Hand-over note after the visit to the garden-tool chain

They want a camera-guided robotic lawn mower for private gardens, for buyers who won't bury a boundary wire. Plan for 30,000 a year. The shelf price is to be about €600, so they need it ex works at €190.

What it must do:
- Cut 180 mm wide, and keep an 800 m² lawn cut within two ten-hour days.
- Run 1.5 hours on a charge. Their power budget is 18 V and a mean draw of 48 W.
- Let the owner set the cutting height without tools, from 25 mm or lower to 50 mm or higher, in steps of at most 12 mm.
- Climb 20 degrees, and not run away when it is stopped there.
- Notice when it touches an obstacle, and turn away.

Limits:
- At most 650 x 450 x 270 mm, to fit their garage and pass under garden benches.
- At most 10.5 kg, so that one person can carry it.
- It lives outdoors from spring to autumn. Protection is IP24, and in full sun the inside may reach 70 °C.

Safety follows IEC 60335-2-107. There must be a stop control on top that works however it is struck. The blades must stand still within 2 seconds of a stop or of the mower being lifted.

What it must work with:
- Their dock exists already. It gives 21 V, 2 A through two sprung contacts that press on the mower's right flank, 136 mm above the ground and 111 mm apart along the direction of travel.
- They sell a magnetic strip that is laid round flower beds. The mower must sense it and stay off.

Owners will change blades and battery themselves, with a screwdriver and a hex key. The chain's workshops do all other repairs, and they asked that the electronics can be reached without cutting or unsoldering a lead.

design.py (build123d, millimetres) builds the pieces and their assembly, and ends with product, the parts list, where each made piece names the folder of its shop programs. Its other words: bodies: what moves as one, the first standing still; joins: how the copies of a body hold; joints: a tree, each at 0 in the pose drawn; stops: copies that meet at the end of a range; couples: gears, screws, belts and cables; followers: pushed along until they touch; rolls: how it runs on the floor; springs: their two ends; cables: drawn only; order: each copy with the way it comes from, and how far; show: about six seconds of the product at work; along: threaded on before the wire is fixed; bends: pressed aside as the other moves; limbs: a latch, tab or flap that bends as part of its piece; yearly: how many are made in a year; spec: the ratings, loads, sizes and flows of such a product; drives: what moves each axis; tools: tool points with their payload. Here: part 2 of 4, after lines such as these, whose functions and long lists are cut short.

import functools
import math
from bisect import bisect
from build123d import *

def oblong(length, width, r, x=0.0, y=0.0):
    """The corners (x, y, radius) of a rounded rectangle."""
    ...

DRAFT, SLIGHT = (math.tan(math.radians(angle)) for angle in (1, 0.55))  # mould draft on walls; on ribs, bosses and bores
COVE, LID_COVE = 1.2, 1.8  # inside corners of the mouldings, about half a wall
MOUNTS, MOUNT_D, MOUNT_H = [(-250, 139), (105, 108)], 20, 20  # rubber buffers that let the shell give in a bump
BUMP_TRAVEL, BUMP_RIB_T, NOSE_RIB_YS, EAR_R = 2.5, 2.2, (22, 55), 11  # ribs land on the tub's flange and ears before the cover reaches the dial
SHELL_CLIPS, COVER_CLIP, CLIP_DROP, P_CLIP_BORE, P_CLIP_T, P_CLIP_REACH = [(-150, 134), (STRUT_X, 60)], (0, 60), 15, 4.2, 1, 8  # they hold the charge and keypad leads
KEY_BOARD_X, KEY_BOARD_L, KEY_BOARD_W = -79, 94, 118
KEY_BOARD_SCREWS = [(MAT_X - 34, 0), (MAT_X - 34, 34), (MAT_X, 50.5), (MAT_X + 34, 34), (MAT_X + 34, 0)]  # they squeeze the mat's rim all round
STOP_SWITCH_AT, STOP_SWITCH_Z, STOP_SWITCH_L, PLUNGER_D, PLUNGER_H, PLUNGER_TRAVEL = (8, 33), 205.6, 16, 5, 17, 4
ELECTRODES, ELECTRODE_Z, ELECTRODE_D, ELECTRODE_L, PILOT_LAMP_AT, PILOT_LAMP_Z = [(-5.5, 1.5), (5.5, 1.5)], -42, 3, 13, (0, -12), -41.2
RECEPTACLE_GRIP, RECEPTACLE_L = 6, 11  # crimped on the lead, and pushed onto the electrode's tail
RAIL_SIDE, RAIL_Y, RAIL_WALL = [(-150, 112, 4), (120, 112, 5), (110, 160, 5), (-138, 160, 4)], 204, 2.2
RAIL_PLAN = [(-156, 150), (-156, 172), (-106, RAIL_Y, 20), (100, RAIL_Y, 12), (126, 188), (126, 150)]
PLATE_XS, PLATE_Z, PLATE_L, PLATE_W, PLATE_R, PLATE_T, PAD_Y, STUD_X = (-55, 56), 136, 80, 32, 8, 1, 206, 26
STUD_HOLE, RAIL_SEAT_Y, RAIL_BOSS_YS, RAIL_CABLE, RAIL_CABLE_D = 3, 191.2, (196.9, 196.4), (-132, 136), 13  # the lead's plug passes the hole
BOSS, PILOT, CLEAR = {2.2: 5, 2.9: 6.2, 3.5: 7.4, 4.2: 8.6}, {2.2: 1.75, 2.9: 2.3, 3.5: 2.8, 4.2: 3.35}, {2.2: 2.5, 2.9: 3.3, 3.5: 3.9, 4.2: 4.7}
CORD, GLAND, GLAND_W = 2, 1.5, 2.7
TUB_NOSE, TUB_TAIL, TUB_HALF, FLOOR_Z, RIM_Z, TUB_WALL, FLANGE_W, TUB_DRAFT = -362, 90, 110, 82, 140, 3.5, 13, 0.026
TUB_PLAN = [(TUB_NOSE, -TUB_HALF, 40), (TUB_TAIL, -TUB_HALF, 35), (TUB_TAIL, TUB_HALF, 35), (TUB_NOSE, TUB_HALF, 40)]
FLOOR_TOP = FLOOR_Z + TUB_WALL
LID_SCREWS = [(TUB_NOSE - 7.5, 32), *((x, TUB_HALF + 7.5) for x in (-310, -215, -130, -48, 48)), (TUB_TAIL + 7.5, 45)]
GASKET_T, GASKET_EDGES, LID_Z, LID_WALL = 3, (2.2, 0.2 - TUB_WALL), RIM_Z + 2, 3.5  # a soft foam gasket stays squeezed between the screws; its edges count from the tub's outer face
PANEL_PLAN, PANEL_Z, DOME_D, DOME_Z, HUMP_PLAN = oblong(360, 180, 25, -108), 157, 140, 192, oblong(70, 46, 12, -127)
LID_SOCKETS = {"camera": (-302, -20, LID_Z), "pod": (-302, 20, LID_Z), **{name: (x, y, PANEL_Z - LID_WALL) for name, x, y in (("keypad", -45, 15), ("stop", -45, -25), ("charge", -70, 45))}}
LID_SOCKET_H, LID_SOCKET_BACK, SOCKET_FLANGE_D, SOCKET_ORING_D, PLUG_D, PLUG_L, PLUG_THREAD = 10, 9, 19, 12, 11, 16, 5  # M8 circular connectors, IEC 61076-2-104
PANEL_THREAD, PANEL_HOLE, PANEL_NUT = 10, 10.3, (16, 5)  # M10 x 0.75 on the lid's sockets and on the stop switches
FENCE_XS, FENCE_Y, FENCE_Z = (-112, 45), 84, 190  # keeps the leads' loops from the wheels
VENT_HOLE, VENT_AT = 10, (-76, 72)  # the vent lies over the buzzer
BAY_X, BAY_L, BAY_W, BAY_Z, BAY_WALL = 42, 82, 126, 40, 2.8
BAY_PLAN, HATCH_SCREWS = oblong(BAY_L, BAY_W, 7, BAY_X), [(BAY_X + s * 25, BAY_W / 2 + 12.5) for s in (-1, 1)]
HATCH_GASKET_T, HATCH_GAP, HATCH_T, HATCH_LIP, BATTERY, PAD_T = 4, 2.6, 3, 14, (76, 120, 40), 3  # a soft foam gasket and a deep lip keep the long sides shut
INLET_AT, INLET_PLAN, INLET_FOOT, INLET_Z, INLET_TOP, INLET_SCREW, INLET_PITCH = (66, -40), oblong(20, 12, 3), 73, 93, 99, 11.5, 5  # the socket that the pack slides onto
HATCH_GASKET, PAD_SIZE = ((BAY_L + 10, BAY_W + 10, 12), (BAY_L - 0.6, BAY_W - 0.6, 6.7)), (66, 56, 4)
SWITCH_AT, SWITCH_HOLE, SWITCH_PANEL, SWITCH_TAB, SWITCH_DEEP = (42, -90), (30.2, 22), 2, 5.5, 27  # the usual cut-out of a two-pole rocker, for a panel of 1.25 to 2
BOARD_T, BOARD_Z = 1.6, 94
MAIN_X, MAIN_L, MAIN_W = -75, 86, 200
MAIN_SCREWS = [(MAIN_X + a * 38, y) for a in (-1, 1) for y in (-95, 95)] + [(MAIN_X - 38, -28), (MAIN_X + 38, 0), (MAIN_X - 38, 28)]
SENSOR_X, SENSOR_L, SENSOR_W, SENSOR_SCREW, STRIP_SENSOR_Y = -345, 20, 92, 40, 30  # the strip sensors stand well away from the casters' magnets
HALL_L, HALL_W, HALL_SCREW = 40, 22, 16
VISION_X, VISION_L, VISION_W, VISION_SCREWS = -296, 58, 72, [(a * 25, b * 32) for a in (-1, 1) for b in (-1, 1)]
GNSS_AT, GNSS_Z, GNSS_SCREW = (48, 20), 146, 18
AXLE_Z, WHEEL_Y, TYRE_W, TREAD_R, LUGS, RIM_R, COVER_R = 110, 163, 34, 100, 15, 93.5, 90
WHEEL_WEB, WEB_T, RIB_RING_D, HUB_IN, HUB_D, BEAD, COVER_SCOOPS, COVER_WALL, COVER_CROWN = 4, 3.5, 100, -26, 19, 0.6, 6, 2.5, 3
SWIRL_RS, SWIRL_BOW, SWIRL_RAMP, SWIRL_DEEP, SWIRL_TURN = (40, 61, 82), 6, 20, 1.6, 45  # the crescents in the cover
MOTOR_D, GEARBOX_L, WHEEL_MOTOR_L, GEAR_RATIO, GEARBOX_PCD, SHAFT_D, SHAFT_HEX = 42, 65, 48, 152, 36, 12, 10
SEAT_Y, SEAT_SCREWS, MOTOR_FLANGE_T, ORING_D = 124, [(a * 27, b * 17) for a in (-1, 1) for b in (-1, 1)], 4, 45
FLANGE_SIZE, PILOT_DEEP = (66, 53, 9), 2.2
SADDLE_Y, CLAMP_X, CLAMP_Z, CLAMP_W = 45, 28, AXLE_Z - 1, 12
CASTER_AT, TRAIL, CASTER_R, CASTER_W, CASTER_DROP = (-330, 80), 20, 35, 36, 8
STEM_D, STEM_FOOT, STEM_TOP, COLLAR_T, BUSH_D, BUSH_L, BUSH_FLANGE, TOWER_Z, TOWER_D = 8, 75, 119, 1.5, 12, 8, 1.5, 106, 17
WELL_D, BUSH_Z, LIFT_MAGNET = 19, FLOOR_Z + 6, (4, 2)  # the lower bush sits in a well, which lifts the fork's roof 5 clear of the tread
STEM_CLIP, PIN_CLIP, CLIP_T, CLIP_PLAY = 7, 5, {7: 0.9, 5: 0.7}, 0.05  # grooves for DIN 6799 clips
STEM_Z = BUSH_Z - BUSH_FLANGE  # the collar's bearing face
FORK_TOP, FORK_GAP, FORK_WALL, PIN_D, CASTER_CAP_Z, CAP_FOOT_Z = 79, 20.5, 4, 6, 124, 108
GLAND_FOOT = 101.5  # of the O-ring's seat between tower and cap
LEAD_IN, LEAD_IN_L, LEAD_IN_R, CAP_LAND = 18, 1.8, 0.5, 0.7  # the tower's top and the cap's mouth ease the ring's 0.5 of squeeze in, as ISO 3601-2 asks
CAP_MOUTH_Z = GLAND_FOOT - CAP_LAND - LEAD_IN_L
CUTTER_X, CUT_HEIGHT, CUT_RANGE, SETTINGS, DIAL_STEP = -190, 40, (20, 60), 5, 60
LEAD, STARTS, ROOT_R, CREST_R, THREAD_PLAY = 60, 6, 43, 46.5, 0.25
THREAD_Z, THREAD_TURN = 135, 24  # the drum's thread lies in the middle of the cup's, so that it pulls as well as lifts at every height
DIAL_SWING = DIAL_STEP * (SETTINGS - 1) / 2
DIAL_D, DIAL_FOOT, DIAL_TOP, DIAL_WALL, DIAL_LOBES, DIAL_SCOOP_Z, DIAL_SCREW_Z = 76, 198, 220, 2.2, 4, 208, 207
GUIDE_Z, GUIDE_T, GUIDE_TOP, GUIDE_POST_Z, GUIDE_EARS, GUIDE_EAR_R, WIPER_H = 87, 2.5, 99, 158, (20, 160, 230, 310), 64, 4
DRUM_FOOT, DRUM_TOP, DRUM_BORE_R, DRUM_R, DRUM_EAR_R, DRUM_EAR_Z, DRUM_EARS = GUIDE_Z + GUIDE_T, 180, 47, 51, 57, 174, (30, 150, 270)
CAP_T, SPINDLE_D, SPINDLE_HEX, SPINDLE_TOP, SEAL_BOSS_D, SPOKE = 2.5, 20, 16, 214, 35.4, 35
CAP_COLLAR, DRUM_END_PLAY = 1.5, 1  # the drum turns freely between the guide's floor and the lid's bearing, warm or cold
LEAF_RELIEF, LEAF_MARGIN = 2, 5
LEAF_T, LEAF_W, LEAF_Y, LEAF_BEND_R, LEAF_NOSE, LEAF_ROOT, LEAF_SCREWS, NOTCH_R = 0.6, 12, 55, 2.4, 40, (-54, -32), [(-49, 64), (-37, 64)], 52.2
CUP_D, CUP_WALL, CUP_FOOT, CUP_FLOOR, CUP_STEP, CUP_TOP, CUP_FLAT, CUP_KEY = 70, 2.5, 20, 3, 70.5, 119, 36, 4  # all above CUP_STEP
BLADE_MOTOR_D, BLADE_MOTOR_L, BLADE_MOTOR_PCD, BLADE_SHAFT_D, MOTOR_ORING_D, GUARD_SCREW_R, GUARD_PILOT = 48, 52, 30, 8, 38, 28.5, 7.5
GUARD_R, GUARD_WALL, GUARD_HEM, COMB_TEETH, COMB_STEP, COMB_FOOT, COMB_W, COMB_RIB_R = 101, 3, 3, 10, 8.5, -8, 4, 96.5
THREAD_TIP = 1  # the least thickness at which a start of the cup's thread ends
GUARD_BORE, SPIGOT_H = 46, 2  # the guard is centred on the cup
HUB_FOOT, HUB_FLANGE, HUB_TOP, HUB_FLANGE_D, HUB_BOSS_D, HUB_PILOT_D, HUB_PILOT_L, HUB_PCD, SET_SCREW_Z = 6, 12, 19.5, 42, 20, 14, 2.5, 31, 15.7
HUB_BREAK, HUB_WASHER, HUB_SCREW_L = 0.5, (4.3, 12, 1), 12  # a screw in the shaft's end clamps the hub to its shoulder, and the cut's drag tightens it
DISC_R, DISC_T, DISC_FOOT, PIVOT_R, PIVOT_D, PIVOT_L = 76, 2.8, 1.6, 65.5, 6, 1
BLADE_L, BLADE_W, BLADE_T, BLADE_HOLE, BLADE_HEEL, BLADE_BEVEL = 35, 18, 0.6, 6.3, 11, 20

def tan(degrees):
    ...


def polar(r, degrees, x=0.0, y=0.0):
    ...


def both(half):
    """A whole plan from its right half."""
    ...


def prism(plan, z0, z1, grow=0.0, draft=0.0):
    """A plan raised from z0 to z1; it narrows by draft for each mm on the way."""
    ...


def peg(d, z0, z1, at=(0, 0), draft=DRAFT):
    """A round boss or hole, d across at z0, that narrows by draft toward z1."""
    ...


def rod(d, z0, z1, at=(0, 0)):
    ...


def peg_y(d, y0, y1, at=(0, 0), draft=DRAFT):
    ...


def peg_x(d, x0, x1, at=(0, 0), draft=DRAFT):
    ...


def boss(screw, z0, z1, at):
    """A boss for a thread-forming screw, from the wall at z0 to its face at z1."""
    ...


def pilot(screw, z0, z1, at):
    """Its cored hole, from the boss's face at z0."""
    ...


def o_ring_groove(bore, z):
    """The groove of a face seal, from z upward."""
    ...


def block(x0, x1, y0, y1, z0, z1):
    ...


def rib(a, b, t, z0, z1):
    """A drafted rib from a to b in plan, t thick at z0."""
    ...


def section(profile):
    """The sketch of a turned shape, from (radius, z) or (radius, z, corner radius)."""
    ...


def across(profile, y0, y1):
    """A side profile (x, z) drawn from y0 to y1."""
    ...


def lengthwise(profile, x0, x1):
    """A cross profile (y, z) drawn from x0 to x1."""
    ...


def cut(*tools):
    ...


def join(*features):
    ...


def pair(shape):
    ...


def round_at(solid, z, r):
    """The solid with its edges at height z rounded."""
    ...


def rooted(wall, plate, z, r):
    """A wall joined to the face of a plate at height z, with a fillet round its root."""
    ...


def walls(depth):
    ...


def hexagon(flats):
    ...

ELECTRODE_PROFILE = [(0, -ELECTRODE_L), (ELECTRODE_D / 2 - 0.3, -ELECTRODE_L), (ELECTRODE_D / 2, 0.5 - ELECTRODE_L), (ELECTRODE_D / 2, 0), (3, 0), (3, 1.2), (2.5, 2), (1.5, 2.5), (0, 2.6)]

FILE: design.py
def make_rain_electrode():
    with BuildPart() as electrode:
        revolve(section(ELECTRODE_PROFILE), Axis.Z)
    return electrode.part


def rail_body(depth, cove=0):
    body = Plane.XZ * prism(RAIL_SIDE, -160 + depth, -210, 1.2 - depth, 2 * DRAFT) & prism(RAIL_PLAN, 100, 170, -depth)
    if cove:
        body = body.fillet(cove, [e for e in body.edges().filter_by(Axis.Z, reverse=True) if e.bounding_box().min.Y > 165])
    pads = [Plane.XZ * prism(oblong(PLATE_L, PLATE_W, PLATE_R, x, PLATE_Z), 4 - RAIL_Y + depth, depth - PAD_Y, 2.2 - depth, 0.3) for x in PLATE_XS]
    return body.fuse(*pads)


def make_charging_rail():
    with BuildPart() as rail:
        add(rail_body(0))
        cut(rail_body(RAIL_WALL, RAIL_WALL / 2))
        cut(walls(-0.08))
        join(*(peg_y(BOSS[3.5], PAD_Y - 1, y, (x, PLATE_Z)) for x, y in zip(PLATE_XS, RAIL_BOSS_YS)))
        for z in range(PLATE_Z - 16, PLATE_Z + 17, 8):  # grille between and behind the plates
            groove = lengthwise([(RAIL_Y - 0.8, z - 1.2), (RAIL_Y + 1, z - 2.2), (RAIL_Y + 1, z + 2.2), (RAIL_Y - 0.8, z + 1.2)], -11, 12)
            cut(groove, (block(103, 125, 185, 210, z - 1.5, z + 1.5) - prism(RAIL_PLAN, 100, 170, -0.8)))
        cut(*(peg_y(PILOT[3.5], y, PAD_Y - 1.2, (x, PLATE_Z), SLIGHT) for x, y in zip(PLATE_XS, RAIL_BOSS_YS)))
        cut(*(peg_y(3.4, RAIL_Y - 3, PAD_Y + 1, (x + s * STUD_X, PLATE_Z), 0) for x in PLATE_XS for s in (-1, 1)))
    return rail.part


def make_charging_plate():
    with BuildPart() as plate:
        with BuildSketch():
            RectangleRounded(PLATE_L, PLATE_W, PLATE_R)
            with GridLocations(2 * STUD_X, 0, 2, 1):
                Circle(STUD_HOLE / 2, mode=Mode.SUBTRACT)  # for M3 clinch studs
        extrude(amount=PLATE_T)
    return plate.part


# ---- Drive wheel; z points outward from the middle of the tread

def make_drive_wheel():
    half, bore = TYRE_W / 2, COVER_R + 0.2
    with BuildPart() as wheel:
        revolve(section([(0, HUB_IN), (HUB_D / 2 - 0.4, HUB_IN), (HUB_D / 2, WHEEL_WEB - WEB_T), (bore - 0.2, WHEEL_WEB - WEB_T), (bore + 0.2, -half), (RIM_R - 0.3, -half), (RIM_R, WHEEL_WEB - 1.5), (RIM_R - 0.3, half),
                         (bore + 0.2, half), (bore - BEAD, half - 2), (bore - BEAD, half - 3), (bore, half - 3), (bore - 0.2, WHEEL_WEB), (0, WHEEL_WEB)]), Axis.Z)
        with PolarLocations(0, 10):  # ribs
            join(rib((HUB_D / 2 - 1.5, 0), (bore + 1, 0), 2.6, WHEEL_WEB - 2, 2 - half), Rot(0, 0, 18) * rib((RIB_RING_D / 2 - 1, 0), (bore + 1, 0), 2.6, WHEEL_WEB - 2, 2 - half))
        add(peg(RIB_RING_D, WHEEL_WEB - 2, 2 - half, draft=SLIGHT) - peg(RIB_RING_D - 5.2, WHEEL_WEB - 2, 2 - half, draft=-SLIGHT))
        cut(prism(hexagon(SHAFT_HEX + 0.15), HUB_IN, WHEEL_WEB - WEB_T), rod(5.5, HUB_IN, half), peg(SHAFT_D + 1.4, HUB_IN, HUB_IN + 1.8, draft=1))
        cut(*(rod(8, WHEEL_WEB - WEB_T, WHEEL_WEB, polar(80, angle)) for angle in (9, 189)))  # drains, through which the cover is pushed off
    return wheel.part


def make_tyre():
    half = TYRE_W / 2
    tooth = [(TREAD_R - 2, -6), (TREAD_R + 2, -4.6), (AXLE_Z - 0.05, -2.8, 0.6), (AXLE_Z - 0.05, 2.8, 0.6), (TREAD_R + 2, 4.6), (TREAD_R - 2, 6)]
    with BuildPart() as tyre:
        revolve(section([(RIM_R - 0.3, -half), (TREAD_R - 1.1, -half), (TREAD_R - 0.4, 0.7 - half), (TREAD_R, 0), (TREAD_R - 0.4, half - 0.7), (TREAD_R - 1.1, half), (RIM_R - 0.3, half), (RIM_R, WHEEL_WEB - 1.5)]), Axis.Z)
        for side, phase in ((1, 0), (-1, 180 / LUGS)):  # two staggered rows of lugs
            with PolarLocations(0, LUGS, phase):
                add(prism(tooth, 0, side * (half - 1.2), 0, DRAFT))
    return tyre.part


def cover_dome(depth):
    """The wheel cover's crowned face on its skirt."""
    r, edge = COVER_R - BEAD - 0.1 - depth, TYRE_W / 2 - depth
    crown = Edge.make_three_point_arc((r - 0.1, edge), (r / 2, edge + COVER_CROWN * 0.75), (0, edge + COVER_CROWN))
    bead = [] if depth else [(r, edge - 6.5), (COVER_R, edge - 4.6), (COVER_R, edge - 3.15), (r, edge - 3.15)]
    corners = [(0, edge + COVER_CROWN), (0, WHEEL_WEB - depth), (r + (0.1 if depth else -0.1), WHEEL_WEB - depth), *bead, (r - 0.1, edge)]
    profile = Face(Wire([crown, *(Edge.make_line(a, b) for a, b in zip(corners, corners[1:]))]))
    if depth:
        profile = profile.fillet_2d(COVE, profile.vertices().sort_by_distance(corners[-1])[:1])
    solid = Solid.revolve(Plane.XZ * profile, 360, Axis.Z)
    (root, middle, tip), floor = SWIRL_RS, edge - SWIRL_DEEP

    def swirl(z, more, ramp):
        """A crescent with one steep side and one that runs out gently."""
        steep = [(root - more, 1 + more, z), (middle, SWIRL_BOW + 1 + more, z), (tip + more / 2, 0.5 + more / 2, z)]
        gentle = [(tip + more / 2, -0.5 - more / 2 - ramp / 5, z), (middle, SWIRL_BOW - 1 - more - ramp, z), (root - more, -1 - more - ramp * 1.3, z)]
        return Wire([Edge.make_three_point_arc(*steep), Edge.make_line(steep[-1], gentle[0]), Edge.make_three_point_arc(*gentle), Edge.make_line(gentle[-1], steep[0])])
    scoop = Solid.make_loft([swirl(floor, 0.7 * depth, 0), swirl(floor + 7, 0.7 * depth + 4, SWIRL_RAMP)], ruled=True)
    return solid.cut(*(Rot(0, 0, SWIRL_TURN + k * 360 / COVER_SCOOPS) * scoop for k in range(COVER_SCOOPS)))


def make_wheel_cover():
    with BuildPart() as cover:
        add(cover_dome(0))
        cut(cover_dome(COVER_WALL))
        cut(block(COVER_R - BEAD, COVER_R + 1, -15, 15, WHEEL_WEB, TYRE_W / 2))  # a flat on the bead keeps the gate's stub off the wheel
    return cover.part



def tub_body(depth, top=RIM_Z):
    return prism(TUB_PLAN, top, FLOOR_Z + depth, (top - RIM_Z) * TUB_DRAFT - depth, TUB_DRAFT)


def guide_ears():
    return [polar(GUIDE_EAR_R, angle, CUTTER_X) for angle in GUIDE_EARS]


def cap_screws():
    return both([(CASTER_AT[0] + s * HALL_SCREW, CASTER_AT[1]) for s in (-1, 1)])


def clamp_screws():
    return both([(s * CLAMP_X, SADDLE_Y) for s in (-1, 1)])


def socket_screws():
    return [(INLET_AT[0], INLET_AT[1] + s * INLET_SCREW) for s in (-1, 1)]


def board_screws():
    return MAIN_SCREWS + both([(SENSOR_X, SENSOR_SCREW)]) + [(VISION_X + x, y) for x, y in VISION_SCREWS]


def caster_tower(root):
    """The O-ring slides over a rounded lead-in at its top, and lies on a shoulder that centres the cap."""
    r, shoulder, well, seat, roof = TOWER_D / 2, TOWER_D / 2 + GLAND - 0.1, WELL_D / 2 + TUB_WALL + 0.3, GLAND_FOOT - 0.1, BUSH_Z + TUB_WALL
    top = [(0, TOWER_Z), (r - LEAD_IN_L * tan(LEAD_IN), TOWER_Z, LEAD_IN_R), (r, TOWER_Z - LEAD_IN_L, LEAD_IN_R), (r + 0.03, seat)]
    return Solid.revolve(section([*top, (shoulder, seat), (shoulder + (seat - roof) * SLIGHT, roof, COVE), (well, roof), (well + (roof - root) * SLIGHT, root), (0, root)]), 360, Axis.Z)


def make_chassis_tub():
    cutter, axle, wall_y, root = (CUTTER_X, 0), (0, AXLE_Z), TUB_HALF - 2.2, FLOOR_Z + 1.5
    with BuildPart() as tub:
        add(rooted(round_at(tub_body(0), FLOOR_Z, 3), prism(TUB_PLAN, RIM_Z - 3, RIM_Z, FLANGE_W), RIM_Z - 3, LID_COVE))
        for x, y in both(MOUNTS):  # ears for the shell's buffers, each on two gussets
            inward = Vector(0, -y) if x < 0 else Vector(TUB_TAIL - 35 - x, math.copysign(TUB_HALF - 35, y) - y)
            with Locations(Location((x, y, 0), (0, 0, math.degrees(math.atan2(inward.Y, inward.X))))):
                join(prism([(-EAR_R, -EAR_R, EAR_R - 0.5), (28, -EAR_R), (28, EAR_R), (-EAR_R, EAR_R, EAR_R - 0.5)], RIM_Z - 3, RIM_Z),
                     *(rib((0, s), (31, s), 2.6, RIM_Z - 2, RIM_Z - 22) & across([(0, RIM_Z), (0, RIM_Z - 4), (32, RIM_Z - 26), (32, RIM_Z)], -15, 15) for s in (-8.5, 8.5)))
        join(*(boss(4.2, RIM_Z - 1, RIM_Z - 14, at) for at in both(LID_SCREWS)))
        # motor seats on the side walls
        seat = [peg_y(MOTOR_D + 9.4, wall_y, SEAT_Y, axle, SLIGHT)] + [peg_y(BOSS[4.2] + 0.4, wall_y, SEAT_Y, (x, AXLE_Z + z), SLIGHT) for x, z in SEAT_SCREWS]
        seat += [Plane.XZ * rib((x * 0.72, AXLE_Z + z * 0.72), (x, AXLE_Z + z), 2.6, -wall_y, 1 - SEAT_Y) for x, z in SEAT_SCREWS]
        join(*(s for feature in seat for s in pair(feature)))
        # battery bay, open to the underside
        add(rooted(prism(BAY_PLAN, BAY_Z, root, BAY_WALL, -SLIGHT), prism(BAY_PLAN, FLOOR_Z, root, BAY_WALL + COVE + 0.6), FLOOR_Z, COVE))
        for x, y in both(HATCH_SCREWS):
            join(peg(10, BAY_Z, root, (x, y), -SLIGHT), rib((x, y), (x, math.copysign(BAY_W / 2 + 1, y)), 2.8, root, BAY_Z + 1))
        cut(round_at(prism(BAY_PLAN, BAY_Z, FLOOR_Z, 0, SLIGHT), FLOOR_Z, COVE))
        for s, step in ((-1, -30), (-1, 30), (1, -30), (1, 30)):  # ribs that guide the pack onto its socket
            join(rib((BAY_X + s * (BATTERY[0] / 2 + 0.3), step), (BAY_X + s * (BAY_L / 2 + 1), step), 2.4, root, BAY_Z + HATCH_LIP + 1),
                 rib((BAY_X + step / 2, s * (BATTERY[1] / 2 + 0.3)), (BAY_X + step / 2, s * (BAY_W / 2 + 1)), 2.4, root, BAY_Z + HATCH_LIP + 1))
        cut(round_at(tub_body(TUB_WALL, RIM_Z + 1), FLOOR_TOP, COVE))
        # floor: ribs, wiper seat, caster towers, motor saddles and bosses
        ribs = [((x, -TUB_HALF + 3), (x, TUB_HALF - 3)) for x in (-258, -122)] + [((TUB_NOSE + 60, y), (TUB_TAIL - 3, y)) for y in (-58, 58)]
        ribs += [(a, (a[0], math.copysign(TUB_HALF - 3, a[1]))) for a in both([CASTER_AT])] + [(a, (-258, math.copysign(58, a[1]))) for a in both([CASTER_AT])] + [tuple(both([CASTER_AT]))]
        join(*(rib(a, b, 2.2, root, FLOOR_TOP + 3) for a, b in ribs))
        join(rod(CUP_D + 14, root, GUIDE_Z, cutter), *(Pos(*at) * caster_tower(root) for at in both([CASTER_AT])))
        for x, y in both([CASTER_AT]):  # ties and gussets
            join(rib((x - HALL_SCREW, y), (x + HALL_SCREW, y), 2.6, root, CAP_MOUTH_Z - 0.5), rib((x, y - 13), (x, y + 13), 2.6, root, CAP_MOUTH_Z - 0.5))
        join(*(rib((-CLAMP_X, y), (CLAMP_X, y), 2.6, root, CLAMP_Z - 3) - peg_y(MOTOR_D, y - 3, y + 3, axle, 0) for y in (-SADDLE_Y, SADDLE_Y)))
        bosses = [(2.9, BOARD_Z, board_screws()), (2.9, CAP_FOOT_Z, cap_screws()), (4.2, GUIDE_TOP - 3, guide_ears()), (3.5, CLAMP_Z, clamp_screws()), (2.9, INLET_Z, socket_screws())]
        join(*(boss(screw, root, top, at) for screw, top, spots in bosses for at in spots))
        cut(*(pilot(screw, top, max(top - 13, FLOOR_TOP - 1), at) for screw, top, spots in bosses for at in spots))
        cut(*(peg(BOSS[screw] / 2, FLOOR_Z, top - 15, at) for screw, top, spots in bosses for at in spots if top > FLOOR_Z + 20))
        cut(*(pilot(4.2, RIM_Z, RIM_Z - 12, at) for at in both(LID_SCREWS)), *(rod(5.5, RIM_Z - 5, RIM_Z, at) for at in both(MOUNTS)))
        cut(*(hole for at in both(HATCH_SCREWS) for hole in (pilot(4.2, BAY_Z, BAY_Z + 13, at), peg(6, FLOOR_TOP + 4, BAY_Z + 15, at, SLIGHT))))
        cut(*pair(peg_y(MOTOR_D + 0.3, TUB_HALF - 8, SEAT_Y, axle, -SLIGHT)), *(s for x, z in SEAT_SCREWS for s in pair(peg_y(PILOT[4.2], SEAT_Y, TUB_HALF - 1.5, (x, AXLE_Z + z), SLIGHT))))
        for at in both([CASTER_AT]):
            cut(peg(WELL_D, FLOOR_Z, BUSH_Z, at), rod(BUSH_D - 0.08, BUSH_Z, BUSH_Z + BUSH_L, at), rod(BUSH_D - 0.08, TOWER_Z - BUSH_L, TOWER_Z, at), peg(BUSH_D - 1, TOWER_Z, BUSH_Z, at, SLIGHT))
        cut(prism(oblong(*SWITCH_HOLE, 0, *SWITCH_AT), FLOOR_Z, FLOOR_TOP), prism(oblong(SWITCH_HOLE[0] + 5, SWITCH_HOLE[1] + 3, 1, *SWITCH_AT), FLOOR_Z + SWITCH_PANEL, FLOOR_TOP))
        cut(rod(CUP_D + 8, GUIDE_Z - WIPER_H, GUIDE_Z, cutter), rod(CUP_D + 3, FLOOR_Z, GUIDE_Z, cutter), Pos(*INLET_AT) * prism(INLET_PLAN, FLOOR_Z, FLOOR_TOP, 1))
    return tub.part


def make_lid_gasket():
    outer, inner = GASKET_EDGES
    with BuildPart() as gasket:
        add(prism(TUB_PLAN, 0, GASKET_T, outer))
        cut(prism(TUB_PLAN, 0, GASKET_T, inner))
    return gasket.part


def lid_rise(depth):
    """The raised panel, the dome over the height drum and the hump for the blade motor's lead; its corners are rounded about one centre at every depth."""
    low, lean, hollow, proud = LID_Z - depth + 0.5, 2 * DRAFT, LID_COVE + depth, LID_COVE + LID_WALL - depth
    dome = peg(DOME_D - 2 * depth, low, DOME_Z - depth, (CUTTER_X, 0), lean).fuse(prism(HUMP_PLAN, low, DOME_Z - depth, -depth, lean))
    necks = [e for e in dome.edges() if e.bounding_box().size.Z > 1 and abs(e.center().Y) > 1 and abs(e.center().X - CUTTER_X - DOME_D / 2) < 12]
    dome = round_at(dome.fillet(hollow + LID_WALL, necks), DOME_Z - depth, proud)
    panel = round_at(prism(PANEL_PLAN, low, PANEL_Z - depth, -depth, 0.2), PANEL_Z - depth, proud)
    return rooted(dome, panel, PANEL_Z - depth, hollow)


def make_chassis_lid():
    centre, top, ceiling, bearing_foot = (CUTTER_X, 0), LID_Z + LID_WALL, PANEL_Z - LID_WALL, DRUM_TOP + CAP_T + CAP_COLLAR + DRUM_END_PLAY
    gnss = [(GNSS_AT[0], GNSS_AT[1] + s * GNSS_SCREW) for s in (-1, 1)]
    with BuildPart() as lid:
        add(rooted(lid_rise(0), prism(TUB_PLAN, LID_Z, top, FLANGE_W), top, LID_COVE))
        cut(rooted(lid_rise(LID_WALL), prism(TUB_PLAN, LID_Z - LID_WALL, LID_Z), LID_Z, LID_COVE + LID_WALL))
        add(prism(TUB_PLAN, LID_Z + 1, RIM_Z - 4, -TUB_WALL - 0.4, 0.06) - prism(TUB_PLAN, LID_Z + 1, RIM_Z - 4, -TUB_WALL - 3, -DRAFT))  # locating lip
        join(*(rod(BOSS[4.2], RIM_Z, top, at) for at in both(LID_SCREWS)))
        join(*(rib((x, y * 0.78), (x, y), 2, top - 1, top + 6) for x in (-265, -172, -90, 0) for y in (-TUB_HALF - 2, TUB_HALF + 2)))
        join(*pair(rib(*((x, FENCE_Y) for x in FENCE_XS), 2.4, PANEL_Z - 1, FENCE_Z)))
        # bearing and seal seat of the dial's spindle
        join(peg(SPINDLE_D + 6, DOME_Z - 1, bearing_foot, centre), peg(SEAL_BOSS_D, DOME_Z - 1, DOME_Z + 5, centre))
        join(*(boss(2.9, ceiling + 1, GNSS_Z, at) for at in gnss))
        cut(rod(SPINDLE_D + 10, DOME_Z, DOME_Z + 5, centre), peg(SPINDLE_D + 0.6, DOME_Z, DRUM_TOP, centre, -SLIGHT), peg(SPINDLE_D + 2.4, bearing_foot, bearing_foot + 1, centre, 1))
        cut(*(rod(CLEAR[4.2], RIM_Z, top, at) for at in both(LID_SCREWS)), *(peg(PANEL_HOLE, z, z + LID_WALL, (x, y), -SLIGHT) for x, y, z in LID_SOCKETS.values()), rod(VENT_HOLE, ceiling, PANEL_Z, VENT_AT))
        cut(*(pilot(2.9, GNSS_Z, ceiling + 1, at) for at in gnss))
    return lid.part


def make_battery_hatch():
    top = BAY_Z - HATCH_GAP
    with BuildPart() as hatch:
        add(prism(BAY_PLAN, top - HATCH_T, top, 5))
        join(*(prism(oblong(13, 24, 6, x, math.copysign(abs(y) - 5.5, y)), top - HATCH_T, top) for x, y in both(HATCH_SCREWS)), *(rod(9, top - 1, BAY_Z, at) for at in both(HATCH_SCREWS)))
        lip = prism(BAY_PLAN, top, BAY_Z + HATCH_LIP, -0.5, SLIGHT) - prism(BAY_PLAN, top, BAY_Z + HATCH_LIP, -2.6, -SLIGHT)
        add(lip.chamfer(0.5, None, lip.faces().sort_by(Axis.Z)[-1].edges()))
        join(*(rib((BAY_X - BAY_L / 2 + 1.5, y), (BAY_X + BAY_L / 2 - 1.5, y), 2, top - 1, BAY_Z) for y in (-40, 0, 40)))
        cut(*(rod(CLEAR[4.2], top - HATCH_T, BAY_Z, at) for at in both(HATCH_SCREWS)))
    return hatch.part


def make_hatch_gasket():
    with BuildPart() as gasket:
        with BuildSketch():
            RectangleRounded(*HATCH_GASKET[0])
            RectangleRounded(*HATCH_GASKET[1], mode=Mode.SUBTRACT)
        extrude(amount=HATCH_GASKET_T)
    return gasket.part


def make_battery_pad():
    with BuildPart() as pad:
        with BuildSketch():
            RectangleRounded(*PAD_SIZE)
        extrude(amount=PAD_T)
    return pad.part


def gearbox_screws():
    return [polar(GEARBOX_PCD / 2, 90 * k) for k in range(4)]

def make_motor_flange():
    """z points outward from the seat on the tub."""
    with BuildPart() as flange:
        with BuildSketch():
            RectangleRounded(*FLANGE_SIZE)
        extrude(amount=MOTOR_FLANGE_T)
        add(peg(SHAFT_D + 15.2, MOTOR_FLANGE_T, MOTOR_FLANGE_T + 5))
        cut(o_ring_groove(ORING_D, 0))
        cut(rod(25.2, 0, PILOT_DEEP), rod(SHAFT_D + 3, 0, 9), rod(SHAFT_D + 10, MOTOR_FLANGE_T, MOTOR_FLANGE_T + 5))
        cut(*(rod(4.5, 0, MOTOR_FLANGE_T, at) for at in gearbox_screws()), *(rod(CLEAR[4.2], 0, MOTOR_FLANGE_T, at) for at in SEAT_SCREWS))
    return flange.part


def make_motor_clamp():
    """The origin lies on the motor's axis."""
    foot, half = CLAMP_Z - AXLE_Z, CLAMP_W / 2
    with BuildPart() as clamp:
        add(peg_y(MOTOR_D + 6, -half, half, draft=0) & block(-30, 30, -half, half, foot, 30))
        add(prism(oblong(2 * CLAMP_X + 11, CLAMP_W, 4), foot, foot + 3))
        add(prism(oblong(80, CLAMP_W, 0), foot, 30, 0, DRAFT), mode=Mode.INTERSECT)
        cut(peg_y(MOTOR_D, -half, half, draft=0), block(-MOTOR_D / 2, MOTOR_D / 2, -half, half, foot, 0), *(rod(CLEAR[3.5], foot, 5, (x, 0)) for x in (-CLAMP_X, CLAMP_X)))
    return clamp.part


# ---- Casters; the origin lies on the ground under the stem, and the wheel trails toward +x

FORK_SIDE = [(-13, FORK_TOP, 3), (-13, FORK_TOP - 5), (TRAIL - 8, CASTER_R - 9, 5), (TRAIL + 8, CASTER_R - 9, 7), (TRAIL + 9, CASTER_R), (TRAIL + 3, FORK_TOP, 5)]


def fork_section(half, top):
    lean = (top - CASTER_R) * DRAFT
    return lengthwise([(-half - 15 * DRAFT, CASTER_R - 15), (half + 15 * DRAFT, CASTER_R - 15), (half - lean, top, 2.5), (-half + lean, top, 2.5)], -30, 40)


def make_caster_fork():
    with BuildPart() as fork:
        add(across([p[:2] if p[1] == FORK_TOP else p for p in FORK_SIDE], -30, 30) & fork_section(FORK_GAP + FORK_WALL, FORK_TOP))
        cut(fork_section(FORK_GAP, FORK_TOP - FORK_WALL))
        add(peg(15.2, FORK_TOP - 1, STEM_Z - COLLAR_T))
        cut(rod(STEM_D - 0.1, STEM_FOOT, STEM_Z), peg(STEM_D + 0.7, STEM_Z - COLLAR_T, STEM_Z - COLLAR_T - 0.5, draft=1), peg_y(PIN_D + 0.1, -30, 30, (TRAIL, CASTER_R), 0))
    return fork.part


def make_caster_wheel():
    half, hub = CASTER_W / 2, FORK_GAP - 0.6
    with BuildPart() as wheel:
        with BuildSketch(Plane.XZ) as profile:
            with BuildLine():
                ThreePointArc((CASTER_R - 2.5, -half), (CASTER_R, 0), (CASTER_R - 2.5, half))
                Polyline((CASTER_R - 2.5, half), (CASTER_R - 4.4, half), (CASTER_R - 4.8, 1.5), (6.6, 1.5), (6.2, hub), (PIN_D / 2 + 0.3, hub), (PIN_D / 2 + 0.12, 0),
                         (PIN_D / 2 + 0.3, -hub), (6.2, -hub), (6.6, -1.5), (CASTER_R - 4.8, -1.5), (CASTER_R - 4.4, -half), (CASTER_R - 2.5, -half))
            make_face()
        revolve(profile.sketch, Axis.Z)
        with PolarLocations(0, 6):
            join(*(rib((5, 0), (CASTER_R - 3.5, 0), 2, 0, side * (half - 2)) for side in (1, -1)))
    return wheel.part


STEM_GROOVE = TOWER_Z + BUSH_FLANGE + CASTER_DROP
STEM_R, PIN_R, PIN_HEAD = STEM_D / 2 - 0.025, PIN_D / 2 - 0.025, FORK_GAP + FORK_WALL + 0.2
STEM_PROFILE = [(0, STEM_FOOT), (STEM_R - 0.5, STEM_FOOT), (STEM_R, STEM_FOOT + 0.9), (STEM_R, STEM_Z - COLLAR_T), (6.5, STEM_Z - COLLAR_T), (6.5, STEM_Z), (STEM_R, STEM_Z),
                (STEM_R, STEM_TOP - 0.5), (STEM_R - 0.3, STEM_TOP), (0, STEM_TOP)]
PIN_PROFILE = [(0, -PIN_HEAD - 2), (4.6, -PIN_HEAD - 2), (5, -PIN_HEAD - 1.6), (5, -PIN_HEAD), (PIN_R, -PIN_HEAD), (PIN_R, PIN_HEAD + 2.4), (PIN_R - 0.4, PIN_HEAD + 3), (0, PIN_HEAD + 3)]


def make_caster_stem():
    with BuildPart() as stem:
        revolve(section(STEM_PROFILE), Axis.Z)
        cut(rod(STEM_D + 1, STEM_GROOVE, STEM_GROOVE + CLIP_T[STEM_CLIP] + CLIP_PLAY) - rod(STEM_CLIP, STEM_FOOT, STEM_TOP))
    return stem.part


def make_caster_pin():
    with BuildPart() as pin:
        revolve(section(PIN_PROFILE), Axis.Z)
        cut(rod(PIN_D + 1, PIN_HEAD, PIN_HEAD + CLIP_T[PIN_CLIP] + CLIP_PLAY) - rod(PIN_CLIP, 0, 2 * PIN_HEAD))
    return pin.part


def make_caster_cap():
    columns, ceiling = [(-HALL_SCREW, 0), (HALL_SCREW, 0)], CASTER_CAP_Z - 2
    bore, mouth, gland_top = TOWER_D / 2 + GLAND + 0.05, LEAD_IN_L * tan(LEAD_IN), GLAND_FOOT + GLAND_W
    with BuildPart() as cap:
        add(prism(oblong(HALL_L, HALL_W + 3, 5), CASTER_CAP_Z, ceiling, 0, DRAFT))
        join(peg(TOWER_D + 6.4, CAP_MOUTH_Z, ceiling, draft=-SLIGHT), *(peg(7.2, ceiling, CAP_FOOT_Z, at, SLIGHT) for at in columns))
        join(*(rib((x * 0.65, 0), (x, 0), 2, ceiling, CAP_FOOT_Z + 1) for x, _ in columns))
        cut(peg(TOWER_D + 0.3, gland_top, ceiling, draft=SLIGHT), *(peg(CLEAR[2.9] + 0.2, CAP_FOOT_Z, CASTER_CAP_Z, at, SLIGHT) for at in columns))
        revolve(section([(0, CAP_MOUTH_Z), (bore + mouth, CAP_MOUTH_Z), (bore, CAP_MOUTH_Z + LEAD_IN_L, LEAD_IN_R), (bore - 0.04, gland_top), (0, gland_top)]), Axis.Z, mode=Mode.SUBTRACT)
    return cap.part


# ---- Height mechanism, about the cutter's axis

def thread(r0, half0, r1, half1, sweep, z):
    """A length of the right-hand six-start thread, centred on +x at height z."""
    def cut_at(angle):
        rise = z + LEAD * angle / 360
        return Wire.make_polygon([(*polar(r, angle), rise + h) for r, h in ((r0, -half0), (r1, -half1), (r1, half1), (r0, half0))])
    return Solid.make_loft([cut_at(sweep * (k / 8 - 0.5)) for k in range(9)])


def thread_half(r):
    """Half the thickness of the cup's thread at radius r."""
    return 2.7 + (CREST_R - r) * tan(20)


def make_height_guide():
    floor, wall_r, under_flange = GUIDE_Z + GUIDE_T, DRUM_R - 0.4, GUIDE_TOP - 3
    ears = [polar(GUIDE_EAR_R, angle) for angle in GUIDE_EARS]
    with BuildPart() as guide:
        revolve(section([(CUP_D / 2 + 0.2, GUIDE_Z), (CUP_D / 2 + 7.2, GUIDE_Z), (CUP_D / 2 + 7.2, FLOOR_TOP + 0.3), (CUP_D / 2 + 9.4, FLOOR_TOP + 0.3), (CUP_D / 2 + 9.4, GUIDE_Z), (wall_r + 2.4, GUIDE_Z, COVE + 2.4),
                         (wall_r + 2.6, under_flange, COVE), (wall_r + 8, under_flange), (wall_r + 8, GUIDE_TOP), (wall_r + 0.8, GUIDE_TOP), (wall_r + 0.15, GUIDE_TOP - 1), (wall_r, floor, COVE), (CUP_D / 2 + 0.2, floor)]), Axis.Z)
        for angle in GUIDE_EARS:
            add(Rot(0, 0, angle) * prism([(wall_r + 4, -6), (GUIDE_EAR_R + 5.5, -6, 5), (GUIDE_EAR_R + 5.5, 6, 5), (wall_r + 4, 6)], under_flange, GUIDE_TOP))
        add(prism([(LEAF_ROOT[0] - 2, 24), (-20, 51), (-20, 56), (LEAF_ROOT[1] + 2, 71, 4), (LEAF_ROOT[0] - 2, 71, 4)], under_flange, GUIDE_TOP) - rod(2 * wall_r + 4, GUIDE_Z, GUIDE_TOP))
        join(*(boss(2.9, GUIDE_TOP - 1, GUIDE_TOP - 9, at) for at in LEAF_SCREWS))
        with GridLocations(CUP_KEY + 9.5, 2 * CUP_FLAT + 5.2, 2, 2):  # the cup's keys slide between these posts
            add(prism(oblong(9.2, 4.4, 0.8), floor - 1, GUIDE_POST_Z, 0, SLIGHT))
        for angle, side in ((270 - DIAL_SWING, -1), (270 + DIAL_SWING, 1)):  # end stops
            add(Rot(0, 0, angle) * prism([(wall_r + 1.2, side * 1.35), (wall_r + 7.5, side * 1.35), (wall_r + 7.5, side * 5), (wall_r + 1.2, side * 5)], GUIDE_TOP - 1, GUIDE_TOP + 7, 0, SLIGHT))
        cut(*(rod(CLEAR[4.2], under_flange, GUIDE_TOP, at) for at in ears), *(pilot(2.9, GUIDE_TOP, GUIDE_TOP - 7.5, at) for at in LEAF_SCREWS))
    return guide.part


def drum_r(z):
    return DRUM_R - abs(z - DRUM_EAR_Z) * SLIGHT


def make_height_drum():
    bore = lambda z: DRUM_BORE_R + abs(z - THREAD_Z) * SLIGHT
    ears, half = [polar(DRUM_EAR_R, angle) for angle in DRUM_EARS], lambda r: LEAD / STARTS / 2 - thread_half(r) - THREAD_PLAY
    with BuildPart() as drum:
        revolve(section([(bore(DRUM_FOOT) + 0.5, DRUM_FOOT), (drum_r(DRUM_FOOT) - 1, DRUM_FOOT), (drum_r(DRUM_FOOT), DRUM_FOOT + 1), (DRUM_R, DRUM_EAR_Z), (DRUM_R - 0.25, DRUM_TOP - 1), (DRUM_R - 1.25, DRUM_TOP),
                         (bore(DRUM_TOP), DRUM_TOP), (DRUM_BORE_R, THREAD_Z), (bore(DRUM_FOOT), DRUM_FOOT + 0.6)]), Axis.Z)
        with PolarLocations(0, STARTS, THREAD_TURN):
            add(thread(ROOT_R + 0.6, half(ROOT_R + 0.6), DRUM_BORE_R + 0.6, half(DRUM_BORE_R + 0.6), 32, THREAD_Z))
        for angle, at in zip(DRUM_EARS, ears):
            join(boss(2.9, DRUM_EAR_Z, DRUM_EAR_Z - 11, at), rib(polar(DRUM_R - 2, angle), at, 2.6, DRUM_EAR_Z, DRUM_EAR_Z - 11))
        with PolarLocations(0, 24):  # grip ribs
            add(rib((DRUM_R - 2, 0), (DRUM_R + 2, 0), 2, DRUM_EAR_Z, THREAD_Z + 3))
        add(rib((0, 2 - DRUM_R), (0, -DRUM_R - 4.3), 4, DRUM_EAR_Z, GUIDE_TOP + 1.5) - rod(2 * DRUM_R - 3, DRUM_FOOT, DRUM_TOP))  # meets the end stops
        for k in range(SETTINGS):  # detent notches
            cut(peg(2 * (LEAF_BEND_R + LEAF_T) + 0.4, DRUM_FOOT - 1, GUIDE_TOP + 18, polar(NOTCH_R, 90 - DIAL_SWING + k * DIAL_STEP), SLIGHT))
        cut(*(pilot(2.9, DRUM_EAR_Z, DRUM_EAR_Z - 9.5, at) for at in ears))
    return drum.part


SPINDLE_CORING = both([(-1.5, 2.7), (3.8, 2.7), (3.8, 4.4), (0, 6.3), (-5.5, 3.2)])  # leaves a tongue for the dial's screw


def tongue_coring(grow=0.0):
    return prism(oblong(6, 2, 0.6, 3.2), DIAL_FOOT - 4, DIAL_SCREW_Z - 3.5 + grow, grow, DRAFT)


def dial_pilot():
    return peg_x(PILOT[2.9], 0.3, 10, (0, DIAL_SCREW_Z), 0)


def make_drum_cap():
    top = DRUM_TOP + CAP_T
    with BuildPart() as cap:
        revolve(section([(0, DRUM_TOP), (DRUM_R + 0.1, DRUM_TOP, COVE), (DRUM_R + 0.25, DRUM_EAR_Z), (DRUM_R + 2.6, DRUM_EAR_Z), (DRUM_R + 2.4, top, COVE + 2.3), (14, top), (14, top + CAP_COLLAR),
                         (SPINDLE_D / 2 + 0.1, top + CAP_COLLAR, COVE), (SPINDLE_D / 2 - 0.05, DIAL_FOOT - 0.8), (SPINDLE_D / 2 - 0.5, DIAL_FOOT), (0, DIAL_FOOT)]), Axis.Z)
        add(prism(hexagon(SPINDLE_HEX), DIAL_FOOT, SPINDLE_TOP, 0, SLIGHT))
        for angle in DRUM_EARS:
            add(Rot(0, 0, angle) * prism([(DRUM_R + 1, -4.5), (DRUM_EAR_R + 4.5, -4.5, 4), (DRUM_EAR_R + 4.5, 4.5, 4), (DRUM_R + 1, 4.5)], DRUM_EAR_Z, DRUM_EAR_Z + CAP_T))
        join(*(rib(polar(15, angle), polar(DRUM_R, angle), 2, top - 1, top + 1.2) for angle in (180 - SPOKE + 6, 180, 180 + SPOKE - 6)))
        cut(lead_slot(DRUM_TOP, top))
        cut(round_at(peg(SPINDLE_D - 6, DRUM_TOP, DIAL_FOOT - 3), DIAL_FOOT - 3, COVE), prism(SPINDLE_CORING, SPINDLE_TOP, DIAL_FOOT, 0, SLIGHT), tongue_coring(), dial_pilot())
        cut(*(rod(CLEAR[2.9], DRUM_EAR_Z, top, polar(DRUM_EAR_R, angle)) for angle in DRUM_EARS))
    return cap.part


def lead_slot(z0, z1):
    """The slot in the drum cap that the blade motor's lead stands in at every setting."""
    return rod(2 * DRUM_BORE_R - 4, z0, z1) - rod(34, z0, z1) - prism([(0, 0), polar(70, 180 - SPOKE), polar(70, 180 + SPOKE)], z0, z1)


def leaf_path():
    """The detent leaf's middle line in plan: root, knee, nose and tip."""
    drop, r = tan(LEAF_NOSE), LEAF_BEND_R + LEAF_T / 2
    nose_y = NOTCH_R - 0.1 - r / math.cos(math.radians(LEAF_NOSE))
    return [(LEAF_ROOT[0], LEAF_Y), (-(LEAF_Y - nose_y) / drop, LEAF_Y), (0, nose_y), (5, nose_y + 5 * drop)]


def make_detent_spring():
    foot, corner = GUIDE_TOP, LEAF_BEND_R + LEAF_T
    with BuildPart() as leaf:
        with BuildSketch(Plane.XY.offset(foot + corner)):
            with BuildLine() as path:
                FilletPolyline(*leaf_path(), radius=LEAF_BEND_R + LEAF_T / 2)
            trace(path.line, LEAF_T)
        extrude(amount=LEAF_W + LEAF_RELIEF)
        cut(block(LEAF_ROOT[1], 10, 40, 60, foot, foot + corner + LEAF_RELIEF))
        y = LEAF_Y - LEAF_T / 2
        add(lengthwise([(y, foot + corner + 1), (y, foot, corner), (LEAF_SCREWS[0][1] + LEAF_MARGIN, foot), (LEAF_SCREWS[0][1] + LEAF_MARGIN, foot + LEAF_T), (y + LEAF_T, foot + LEAF_T, LEAF_BEND_R), (y + LEAF_T, foot + corner + 1)], *LEAF_ROOT))
        cut(*(rod(CLEAR[2.9], foot, foot + LEAF_T, at) for at in LEAF_SCREWS))
    return leaf.part


# ---- Cutter; z counts from the blades' underside

def guard_screws():
    return [polar(GUARD_SCREW_R, 90 * k) for k in range(4)]


def blade_motor_screws():
    return [polar(BLADE_MOTOR_PCD / 2, 45 + 90 * k) for k in range(4)]


def cup_flats(depth):
    reach, side = CREST_R + 2, CUP_FLAT - depth
    return prism(both([(-reach, side - reach * DRAFT), (0, side), (reach, side - reach * DRAFT)]), CUP_STEP + depth, CUP_TOP + depth)


def cup_thread(z):
    """One start, centred at height z; where it would run out of the cup's step or top in a feather edge, it is cut off square."""
    reach, spare = CREST_R + 2, thread_half(CREST_R) - THREAD_TIP
    low, high = (polar(CREST_R, min(max((end - z) * 360 / LEAD, -55), 55))[1] for end in (CUP_STEP + CREST_R * DRAFT - spare, CUP_TOP + spare))
    start = thread(ROOT_R - 0.5, thread_half(ROOT_R - 0.5), CREST_R, thread_half(CREST_R), 120, z)
    return start & prism([(0, low - reach * DRAFT), (reach, low), (reach, high), (0, high + reach * DRAFT)], 0, 2 * CUP_TOP)


def make_motor_cup():
    floor, pitch, spigot = CUP_FOOT + CUP_FLOOR, LEAD / STARTS, GUARD_BORE / 2 - 0.1
    first = THREAD_Z - LEAD * THREAD_TURN / 360 - CUT_HEIGHT + pitch / 2 - 3 * pitch
    with BuildPart() as cup:
        add(rod(2 * ROOT_R, CUP_STEP, CUP_TOP))
        with PolarLocations(0, 2):  # the thread is interrupted at the flats
            join(*(cup_thread(first + k * pitch) for k in range(7)))
        add(cup_flats(0), mode=Mode.INTERSECT)
        cut(across([(-50, CUP_STEP + 50 * DRAFT), (0, CUP_STEP), (50, CUP_STEP + 50 * DRAFT), (50, 0), (-50, 0)], -50, 50))
        join(*pair(prism([(-CUP_KEY / 2, CUP_FLAT - 1), (CUP_KEY / 2, CUP_FLAT - 1), (CUP_KEY / 2, CUP_FLAT + 4.9), (0, CUP_FLAT + 5), (-CUP_KEY / 2, CUP_FLAT + 4.9)], CUP_STEP, CUP_TOP)))
        revolve(section([(0, CUP_FOOT), (CUP_D / 2 - 1, CUP_FOOT), (CUP_D / 2, CUP_FOOT + 1.5), (CUP_D / 2, CUP_STEP + 1.5), (0, CUP_STEP + 1.5)]), Axis.Z)
        revolve(section([(spigot, CUP_FOOT), (spigot, CUP_FOOT - SPIGOT_H + 0.5), (spigot - 0.5, CUP_FOOT - SPIGOT_H), (spigot - 2, CUP_FOOT - SPIGOT_H), (spigot - 2.2, CUP_FOOT)]), Axis.Z)
        cut(round_at(peg(CUP_D - 2 * CUP_WALL + 0.8, CUP_TOP, floor, draft=SLIGHT), floor, COVE))
        cut(round_at(peg(2 * (ROOT_R - 2), CUP_TOP, CUP_STEP + CUP_WALL, draft=SLIGHT), CUP_STEP + CUP_WALL, COVE) & prism(oblong(100, 2 * CUP_FLAT - 5, 0), CUP_TOP, CUP_STEP, 0, SLIGHT))
        for k, at in enumerate(guard_screws()):
            join(boss(2.9, floor - 1, floor + 6.5, at), rib(at, polar(CUP_D / 2 - 1.5, 90 * k), 2.4, floor - 1, floor + 6))
        cut(rod(22.2, CUP_FOOT, floor), *(rod(4.5, CUP_FOOT, floor, at) for at in blade_motor_screws()), *(pilot(2.9, CUP_FOOT, CUP_FOOT + GUARD_PILOT, at) for at in guard_screws()))
        cut(o_ring_groove(MOTOR_ORING_D, floor - GLAND))
    return cup.part


def make_blade_guard():
    top, rim, hem = CUP_FOOT, CUP_FOOT - 5, GUARD_HEM
    with BuildPart() as guard:
        revolve(section([(GUARD_BORE / 2, top), (CUP_D / 2 + 2, top), (GUARD_R - 0.3, rim, 4), (GUARD_R, hem), (GUARD_R - GUARD_WALL, hem), (GUARD_R - GUARD_WALL - 0.3, rim - GUARD_WALL, 1.5),
                         (CUP_D / 2 + 2, top - GUARD_WALL), (GUARD_BORE / 2, top - GUARD_WALL)]), Axis.Z)
        for side in (90, 270):  # a comb on each side keeps fingers from the blades
            with PolarLocations(0, COMB_TEETH, side - COMB_STEP * (COMB_TEETH - 1) / 2, COMB_STEP * COMB_TEETH):
                join(prism(oblong(GUARD_WALL - 0.3, COMB_W, 0, GUARD_R - GUARD_WALL / 2 - 0.05), hem, COMB_FOOT, 0, DRAFT), rib((COMB_RIB_R, 0), (GUARD_R - 1.5, 0), 2.4, rim - 1.5, COMB_FOOT + 1))
        cut(*(rod(CLEAR[2.9], top - GUARD_WALL, top, at) for at in guard_screws()))
    return guard.part


def hub_screws():
    return [polar(HUB_PCD / 2, 60 + 120 * k) for k in range(3)]


def pivots():
    return [polar(PIVOT_R, 120 * k) for k in range(3)]


def make_disc_hub():
    bore, foot, c = BLADE_SHAFT_D / 2, HUB_FOOT - HUB_PILOT_L, HUB_BREAK
    with BuildPart() as hub:
        revolve(section([(bore + c, foot), (HUB_PILOT_D / 2 - c, foot), (HUB_PILOT_D / 2, foot + c), (HUB_PILOT_D / 2, HUB_FOOT), (HUB_FLANGE_D / 2 - c, HUB_FOOT), (HUB_FLANGE_D / 2, HUB_FOOT + c),
                         (HUB_FLANGE_D / 2, HUB_FLANGE - c), (HUB_FLANGE_D / 2 - c, HUB_FLANGE), (HUB_BOSS_D / 2, HUB_FLANGE), (HUB_BOSS_D / 2, HUB_TOP - c), (HUB_BOSS_D / 2 - c, HUB_TOP),
                         (bore + c, HUB_TOP), (bore, HUB_TOP - c), (bore, foot + c)]), Axis.Z)
        cut(*(rod(4, HUB_FOOT, HUB_FLANGE, at) for at in hub_screws()), peg_y(4, 0, HUB_BOSS_D, (0, SET_SCREW_Z), 0))  # M4
    return hub.part


def make_cutting_disc():
    centre, rim = HUB_FOOT - DISC_T, DISC_FOOT
    with BuildPart() as disc:
        revolve(section([(HUB_PILOT_D / 2 + 0.08, centre), (HUB_FLANGE_D / 2 + 3, centre), (PIVOT_R - 14, rim), (DISC_R, rim), (DISC_R - 0.1, rim + 6), (DISC_R - 2.1, rim + 6), (DISC_R - 2.2, rim + DISC_T),
                         (PIVOT_R - 14, rim + DISC_T), (HUB_FLANGE_D / 2 + 3, HUB_FOOT), (HUB_PILOT_D / 2 + 0.6, HUB_FOOT), (HUB_PILOT_D / 2 + 0.08, HUB_FOOT - 0.5)]), Axis.Z)
        join(*(peg(11, PIVOT_L, PIVOT_L + 10, at) for at in pivots()))
        with PolarLocations(0, 6):
            add(rib((HUB_FLANGE_D / 2 + 2, 0), (DISC_R - 1, 0), 1.8, centre + 0.5, rim + 5.7))
        cut(*(hole for at in pivots() for hole in (rod(5, PIVOT_L, PIVOT_L + 8, at), rod(4.4, PIVOT_L, PIVOT_L + 10, at))), *(rod(4.5, centre, HUB_FOOT, at) for at in hub_screws()))
    return disc.part


BLADE_PLAN = both([(-BLADE_HEEL, BLADE_W / 2 - 3.5, 0.6), (5 - BLADE_HEEL, BLADE_W / 2, 0.6), (BLADE_L - BLADE_HEEL, BLADE_W / 2, 0.6)])


def make_blade():
    edge, run = BLADE_W / 2, 1.5 * BLADE_T / tan(BLADE_BEVEL)
    with BuildPart() as blade:
        add(prism(BLADE_PLAN, 0, BLADE_T))
        cut(rod(BLADE_HOLE, 0, BLADE_T), *pair(lengthwise([(edge, 0), (edge + 1, 0), (edge + 1, 1.5 * BLADE_T), (edge - run, 1.5 * BLADE_T)], -BLADE_L, BLADE_L)))
    return blade.part


# ---- Boards, bare

def bare_board(length, width, r, holes):
    with BuildPart() as board:
        with BuildSketch():
            RectangleRounded(length, width, r)
            with Locations(*holes):
                Circle(1.6, mode=Mode.SUBTRACT)
        extrude(amount=BOARD_T)
    return board.part


MAIN_BOARD = (MAIN_L, MAIN_W, 3, [(x - MAIN_X, y) for x, y in MAIN_SCREWS])
SENSOR_BOARD = (SENSOR_L, SENSOR_W, 2, both([(0, SENSOR_SCREW)]))
HALL_BOARD = (HALL_L, HALL_W, 3, [(-HALL_SCREW, 0), (HALL_SCREW, 0)])
KEY_BOARD = (KEY_BOARD_L, KEY_BOARD_W, 3, [(x - KEY_BOARD_X, y) for x, y in both(KEY_BOARD_SCREWS)])


def make_main_board():
    return bare_board(*MAIN_BOARD)


def make_sensor_board():
    return bare_board(*SENSOR_BOARD)


def make_hall_board():
    return bare_board(*HALL_BOARD)


def make_keypad_board():
    return bare_board(*KEY_BOARD)



def turned(profile):
    with BuildPart() as piece:
        revolve(section(profile), Axis.Z)
    return piece.part


def make_ring(bore, d, height):
    return turned([(bore / 2, 0), (d / 2, 0), (d / 2, height), (bore / 2, height)])


def make_tapping_screw(d, length):
    with BuildPart() as screw:
        revolve(section([(0, -length), (0.1 * d, -length), (d / 2, 0.8 * d - length), (d / 2, 0), (0.95 * d, 0), (0.95 * d, 0.48 * d), (0.62 * d, 0.83 * d), (0, 0.83 * d)]), Axis.Z)
        cut(block(-d / 2, d / 2, -d / 9, d / 9, 0.38 * d, d), block(-d / 9, d / 9, -d / 2, d / 2, 0.38 * d, d))
    return screw.part


def make_button_screw(d, length):
    with BuildPart() as screw:
        revolve(section([(0, -length), (0.38 * d, -length), (d / 2, 0.12 * d - length), (d / 2, 0), (0.95 * d, 0), (0.95 * d, 0.08 * d), (0.86 * d, 0.22 * d), (0.38 * d, 0.55 * d), (0, 0.55 * d)]), Axis.Z)
        cut(prism(hexagon(0.6 * d), 0.22 * d, d))
    return screw.part


def make_set_screw():
    with BuildPart() as screw:
        revolve(section([(0, -6), (1.5, -6), (2, -5.5), (2, 0), (0, 0)]), Axis.Z)
        cut(prism(hexagon(2), -2, 0))
    return screw.part


def make_blade_screw():
    """M4 x 10; its shoulder seats on the insert and leaves the blade free."""
    with BuildPart() as screw:
        revolve(section([(0, -10), (1.5, -10), (2, -9.5), (2, -PIVOT_L), (PIVOT_D / 2, -PIVOT_L), (PIVOT_D / 2, 0), (5, 0), (5, 0.8), (3.5, 2), (0, 2)]), Axis.Z)
        cut(prism(hexagon(2.5), 0.2, 2))
    return screw.part


NUT_H, LUG_T, LUG_L, LUG_AXIS = 2.4, 0.8, 11, 1.2


def make_nut(height, collar=0, d=3, flats=5.5):
    with BuildPart() as nut:
        add(prism(hexagon(flats), 0, height))
        add(rod(flats - 0.3, 0, height + collar))
        cut(rod(d, 0, height + collar))
    return nut.part


def make_ring_terminal():
    with BuildPart() as lug:
        join(rod(5.8, 0, LUG_T), block(-6, 0, -1.3, 1.3, 0, LUG_T), peg_x(3.2, -LUG_L, -5, (0, LUG_AXIS), 0))
        cut(rod(3.2, 0, LUG_T))
    return lug.part


def make_insert(d, length):
    return turned([(d / 2, -length), (d / 2 + 0.5, -length), (d / 2 + 0.5, 0), (d / 2, 0)])


def make_pin(d, length):
    return turned([(0, 0), (d / 2, 0), (d / 2, length), (0, length)])


def make_e_clip(groove, d):
    with BuildPart() as clip:
        add(rod(d, 0, CLIP_T[groove]))
        cut(rod(groove, 0, 1), block(0, d, -0.42 * groove, 0.42 * groove, 0, 1))
    return clip.part


def make_o_ring(bore):
    with BuildPart() as o_ring:
        Torus((bore + CORD) / 2, CORD / 2)
    return o_ring.part


def make_lip_seal(shaft, d, height=5):
    """Two ribs on its rubber back grip the seat."""
    ribs = [(d / 2 + out, z + up) for z in (height - 1, 1) for out, up in ((0, 0.5), (0.2, 0), (0, -0.5))]
    return turned([(shaft / 2 + 1, 0), (shaft / 2 + 1, 1), (shaft / 2 - 0.55, height / 2), (shaft / 2 - 0.55, height / 2 + 0.5), (shaft / 2 + 1, height), (d / 2, height), *ribs, (d / 2, 0)])


def make_lid_socket():
    """It comes from behind the wall, whose inner face is the origin, and seals there with an O-ring."""
    with BuildPart() as socket:
        join(rod(PANEL_THREAD, -LID_SOCKET_BACK, LID_SOCKET_H), rod(SOCKET_FLANGE_D, -3, 0))
        cut(rod(8, LID_SOCKET_H - PLUG_THREAD - 1, LID_SOCKET_H), o_ring_groove(SOCKET_ORING_D, -GLAND))
    return socket.part


def make_lead_plug():
    r = PLUG_D / 2
    return turned([(0, -PLUG_THREAD), (3.5, -PLUG_THREAD), (4, 0.5 - PLUG_THREAD), (4, 0), (r, 0), (r, 7), (r - 0.8, 7), (r - 0.8, PLUG_L - 4), (r - 2, PLUG_L), (0, PLUG_L)])


def make_p_clip():
    """The origin lies under its screw; the lead runs along y."""
    middle = (P_CLIP_REACH, P_CLIP_BORE / 2 + P_CLIP_T)
    with BuildPart() as clip:
        join(prism([(-4, -4, 3.5), (P_CLIP_REACH, -4), (P_CLIP_REACH, 4), (-4, 4, 3.5)], 0, 2 * P_CLIP_T), peg_y(P_CLIP_BORE + 2 * P_CLIP_T - 0.1, -4, 4, middle, 0))
        cut(rod(CLEAR[2.9], 0, 2 * P_CLIP_T), peg_y(P_CLIP_BORE, -4, 4, middle, 0))
    return clip.part


def make_receptacle():
    """The origin lies on the end of the pin that it grips."""
    bore, end = ELECTRODE_D / 2 - 0.03, RECEPTACLE_GRIP - RECEPTACLE_L
    return turned([(0, end), (1.3, end), (1.3, -2), (2.1, -1.2), (2.1, RECEPTACLE_GRIP), (bore + 0.3, RECEPTACLE_GRIP), (bore, RECEPTACLE_GRIP - 0.5), (bore, 0), (0, 0)])


def make_stop_switch():
    """It comes from behind the wall, whose inner face is the origin."""
    r, bore, low = PANEL_THREAD / 2, PLUNGER_D / 2 + 0.05, 2 - PLUNGER_TRAVEL
    return turned([(0, -STOP_SWITCH_L), (r + 2, -STOP_SWITCH_L, 1), (r + 2, 0), (r, 0), (r, 11.5), (bore, 11.5), (bore, 4), (bore + 1, 4), (bore + 1, low), (0, low)])


def make_stop_plunger():
    r = PLUNGER_D / 2
    return turned([(0, 2), (r + 1, 2), (r + 1, 4), (r, 4), (r, PLUNGER_H, 1.5), (0, PLUNGER_H)])


def make_vent_plug():
    neck = VENT_HOLE / 2 + 0.3
    return turned([(3, -2), (neck - 0.5, -2), (neck + 0.6, 0), (neck, 0), (neck, LID_WALL), (neck + 2.5, LID_WALL), (neck + 2.5, LID_WALL + 3, 1), (0, LID_WALL + 3), (0, LID_WALL + 1.5), (3, LID_WALL + 1.5)])
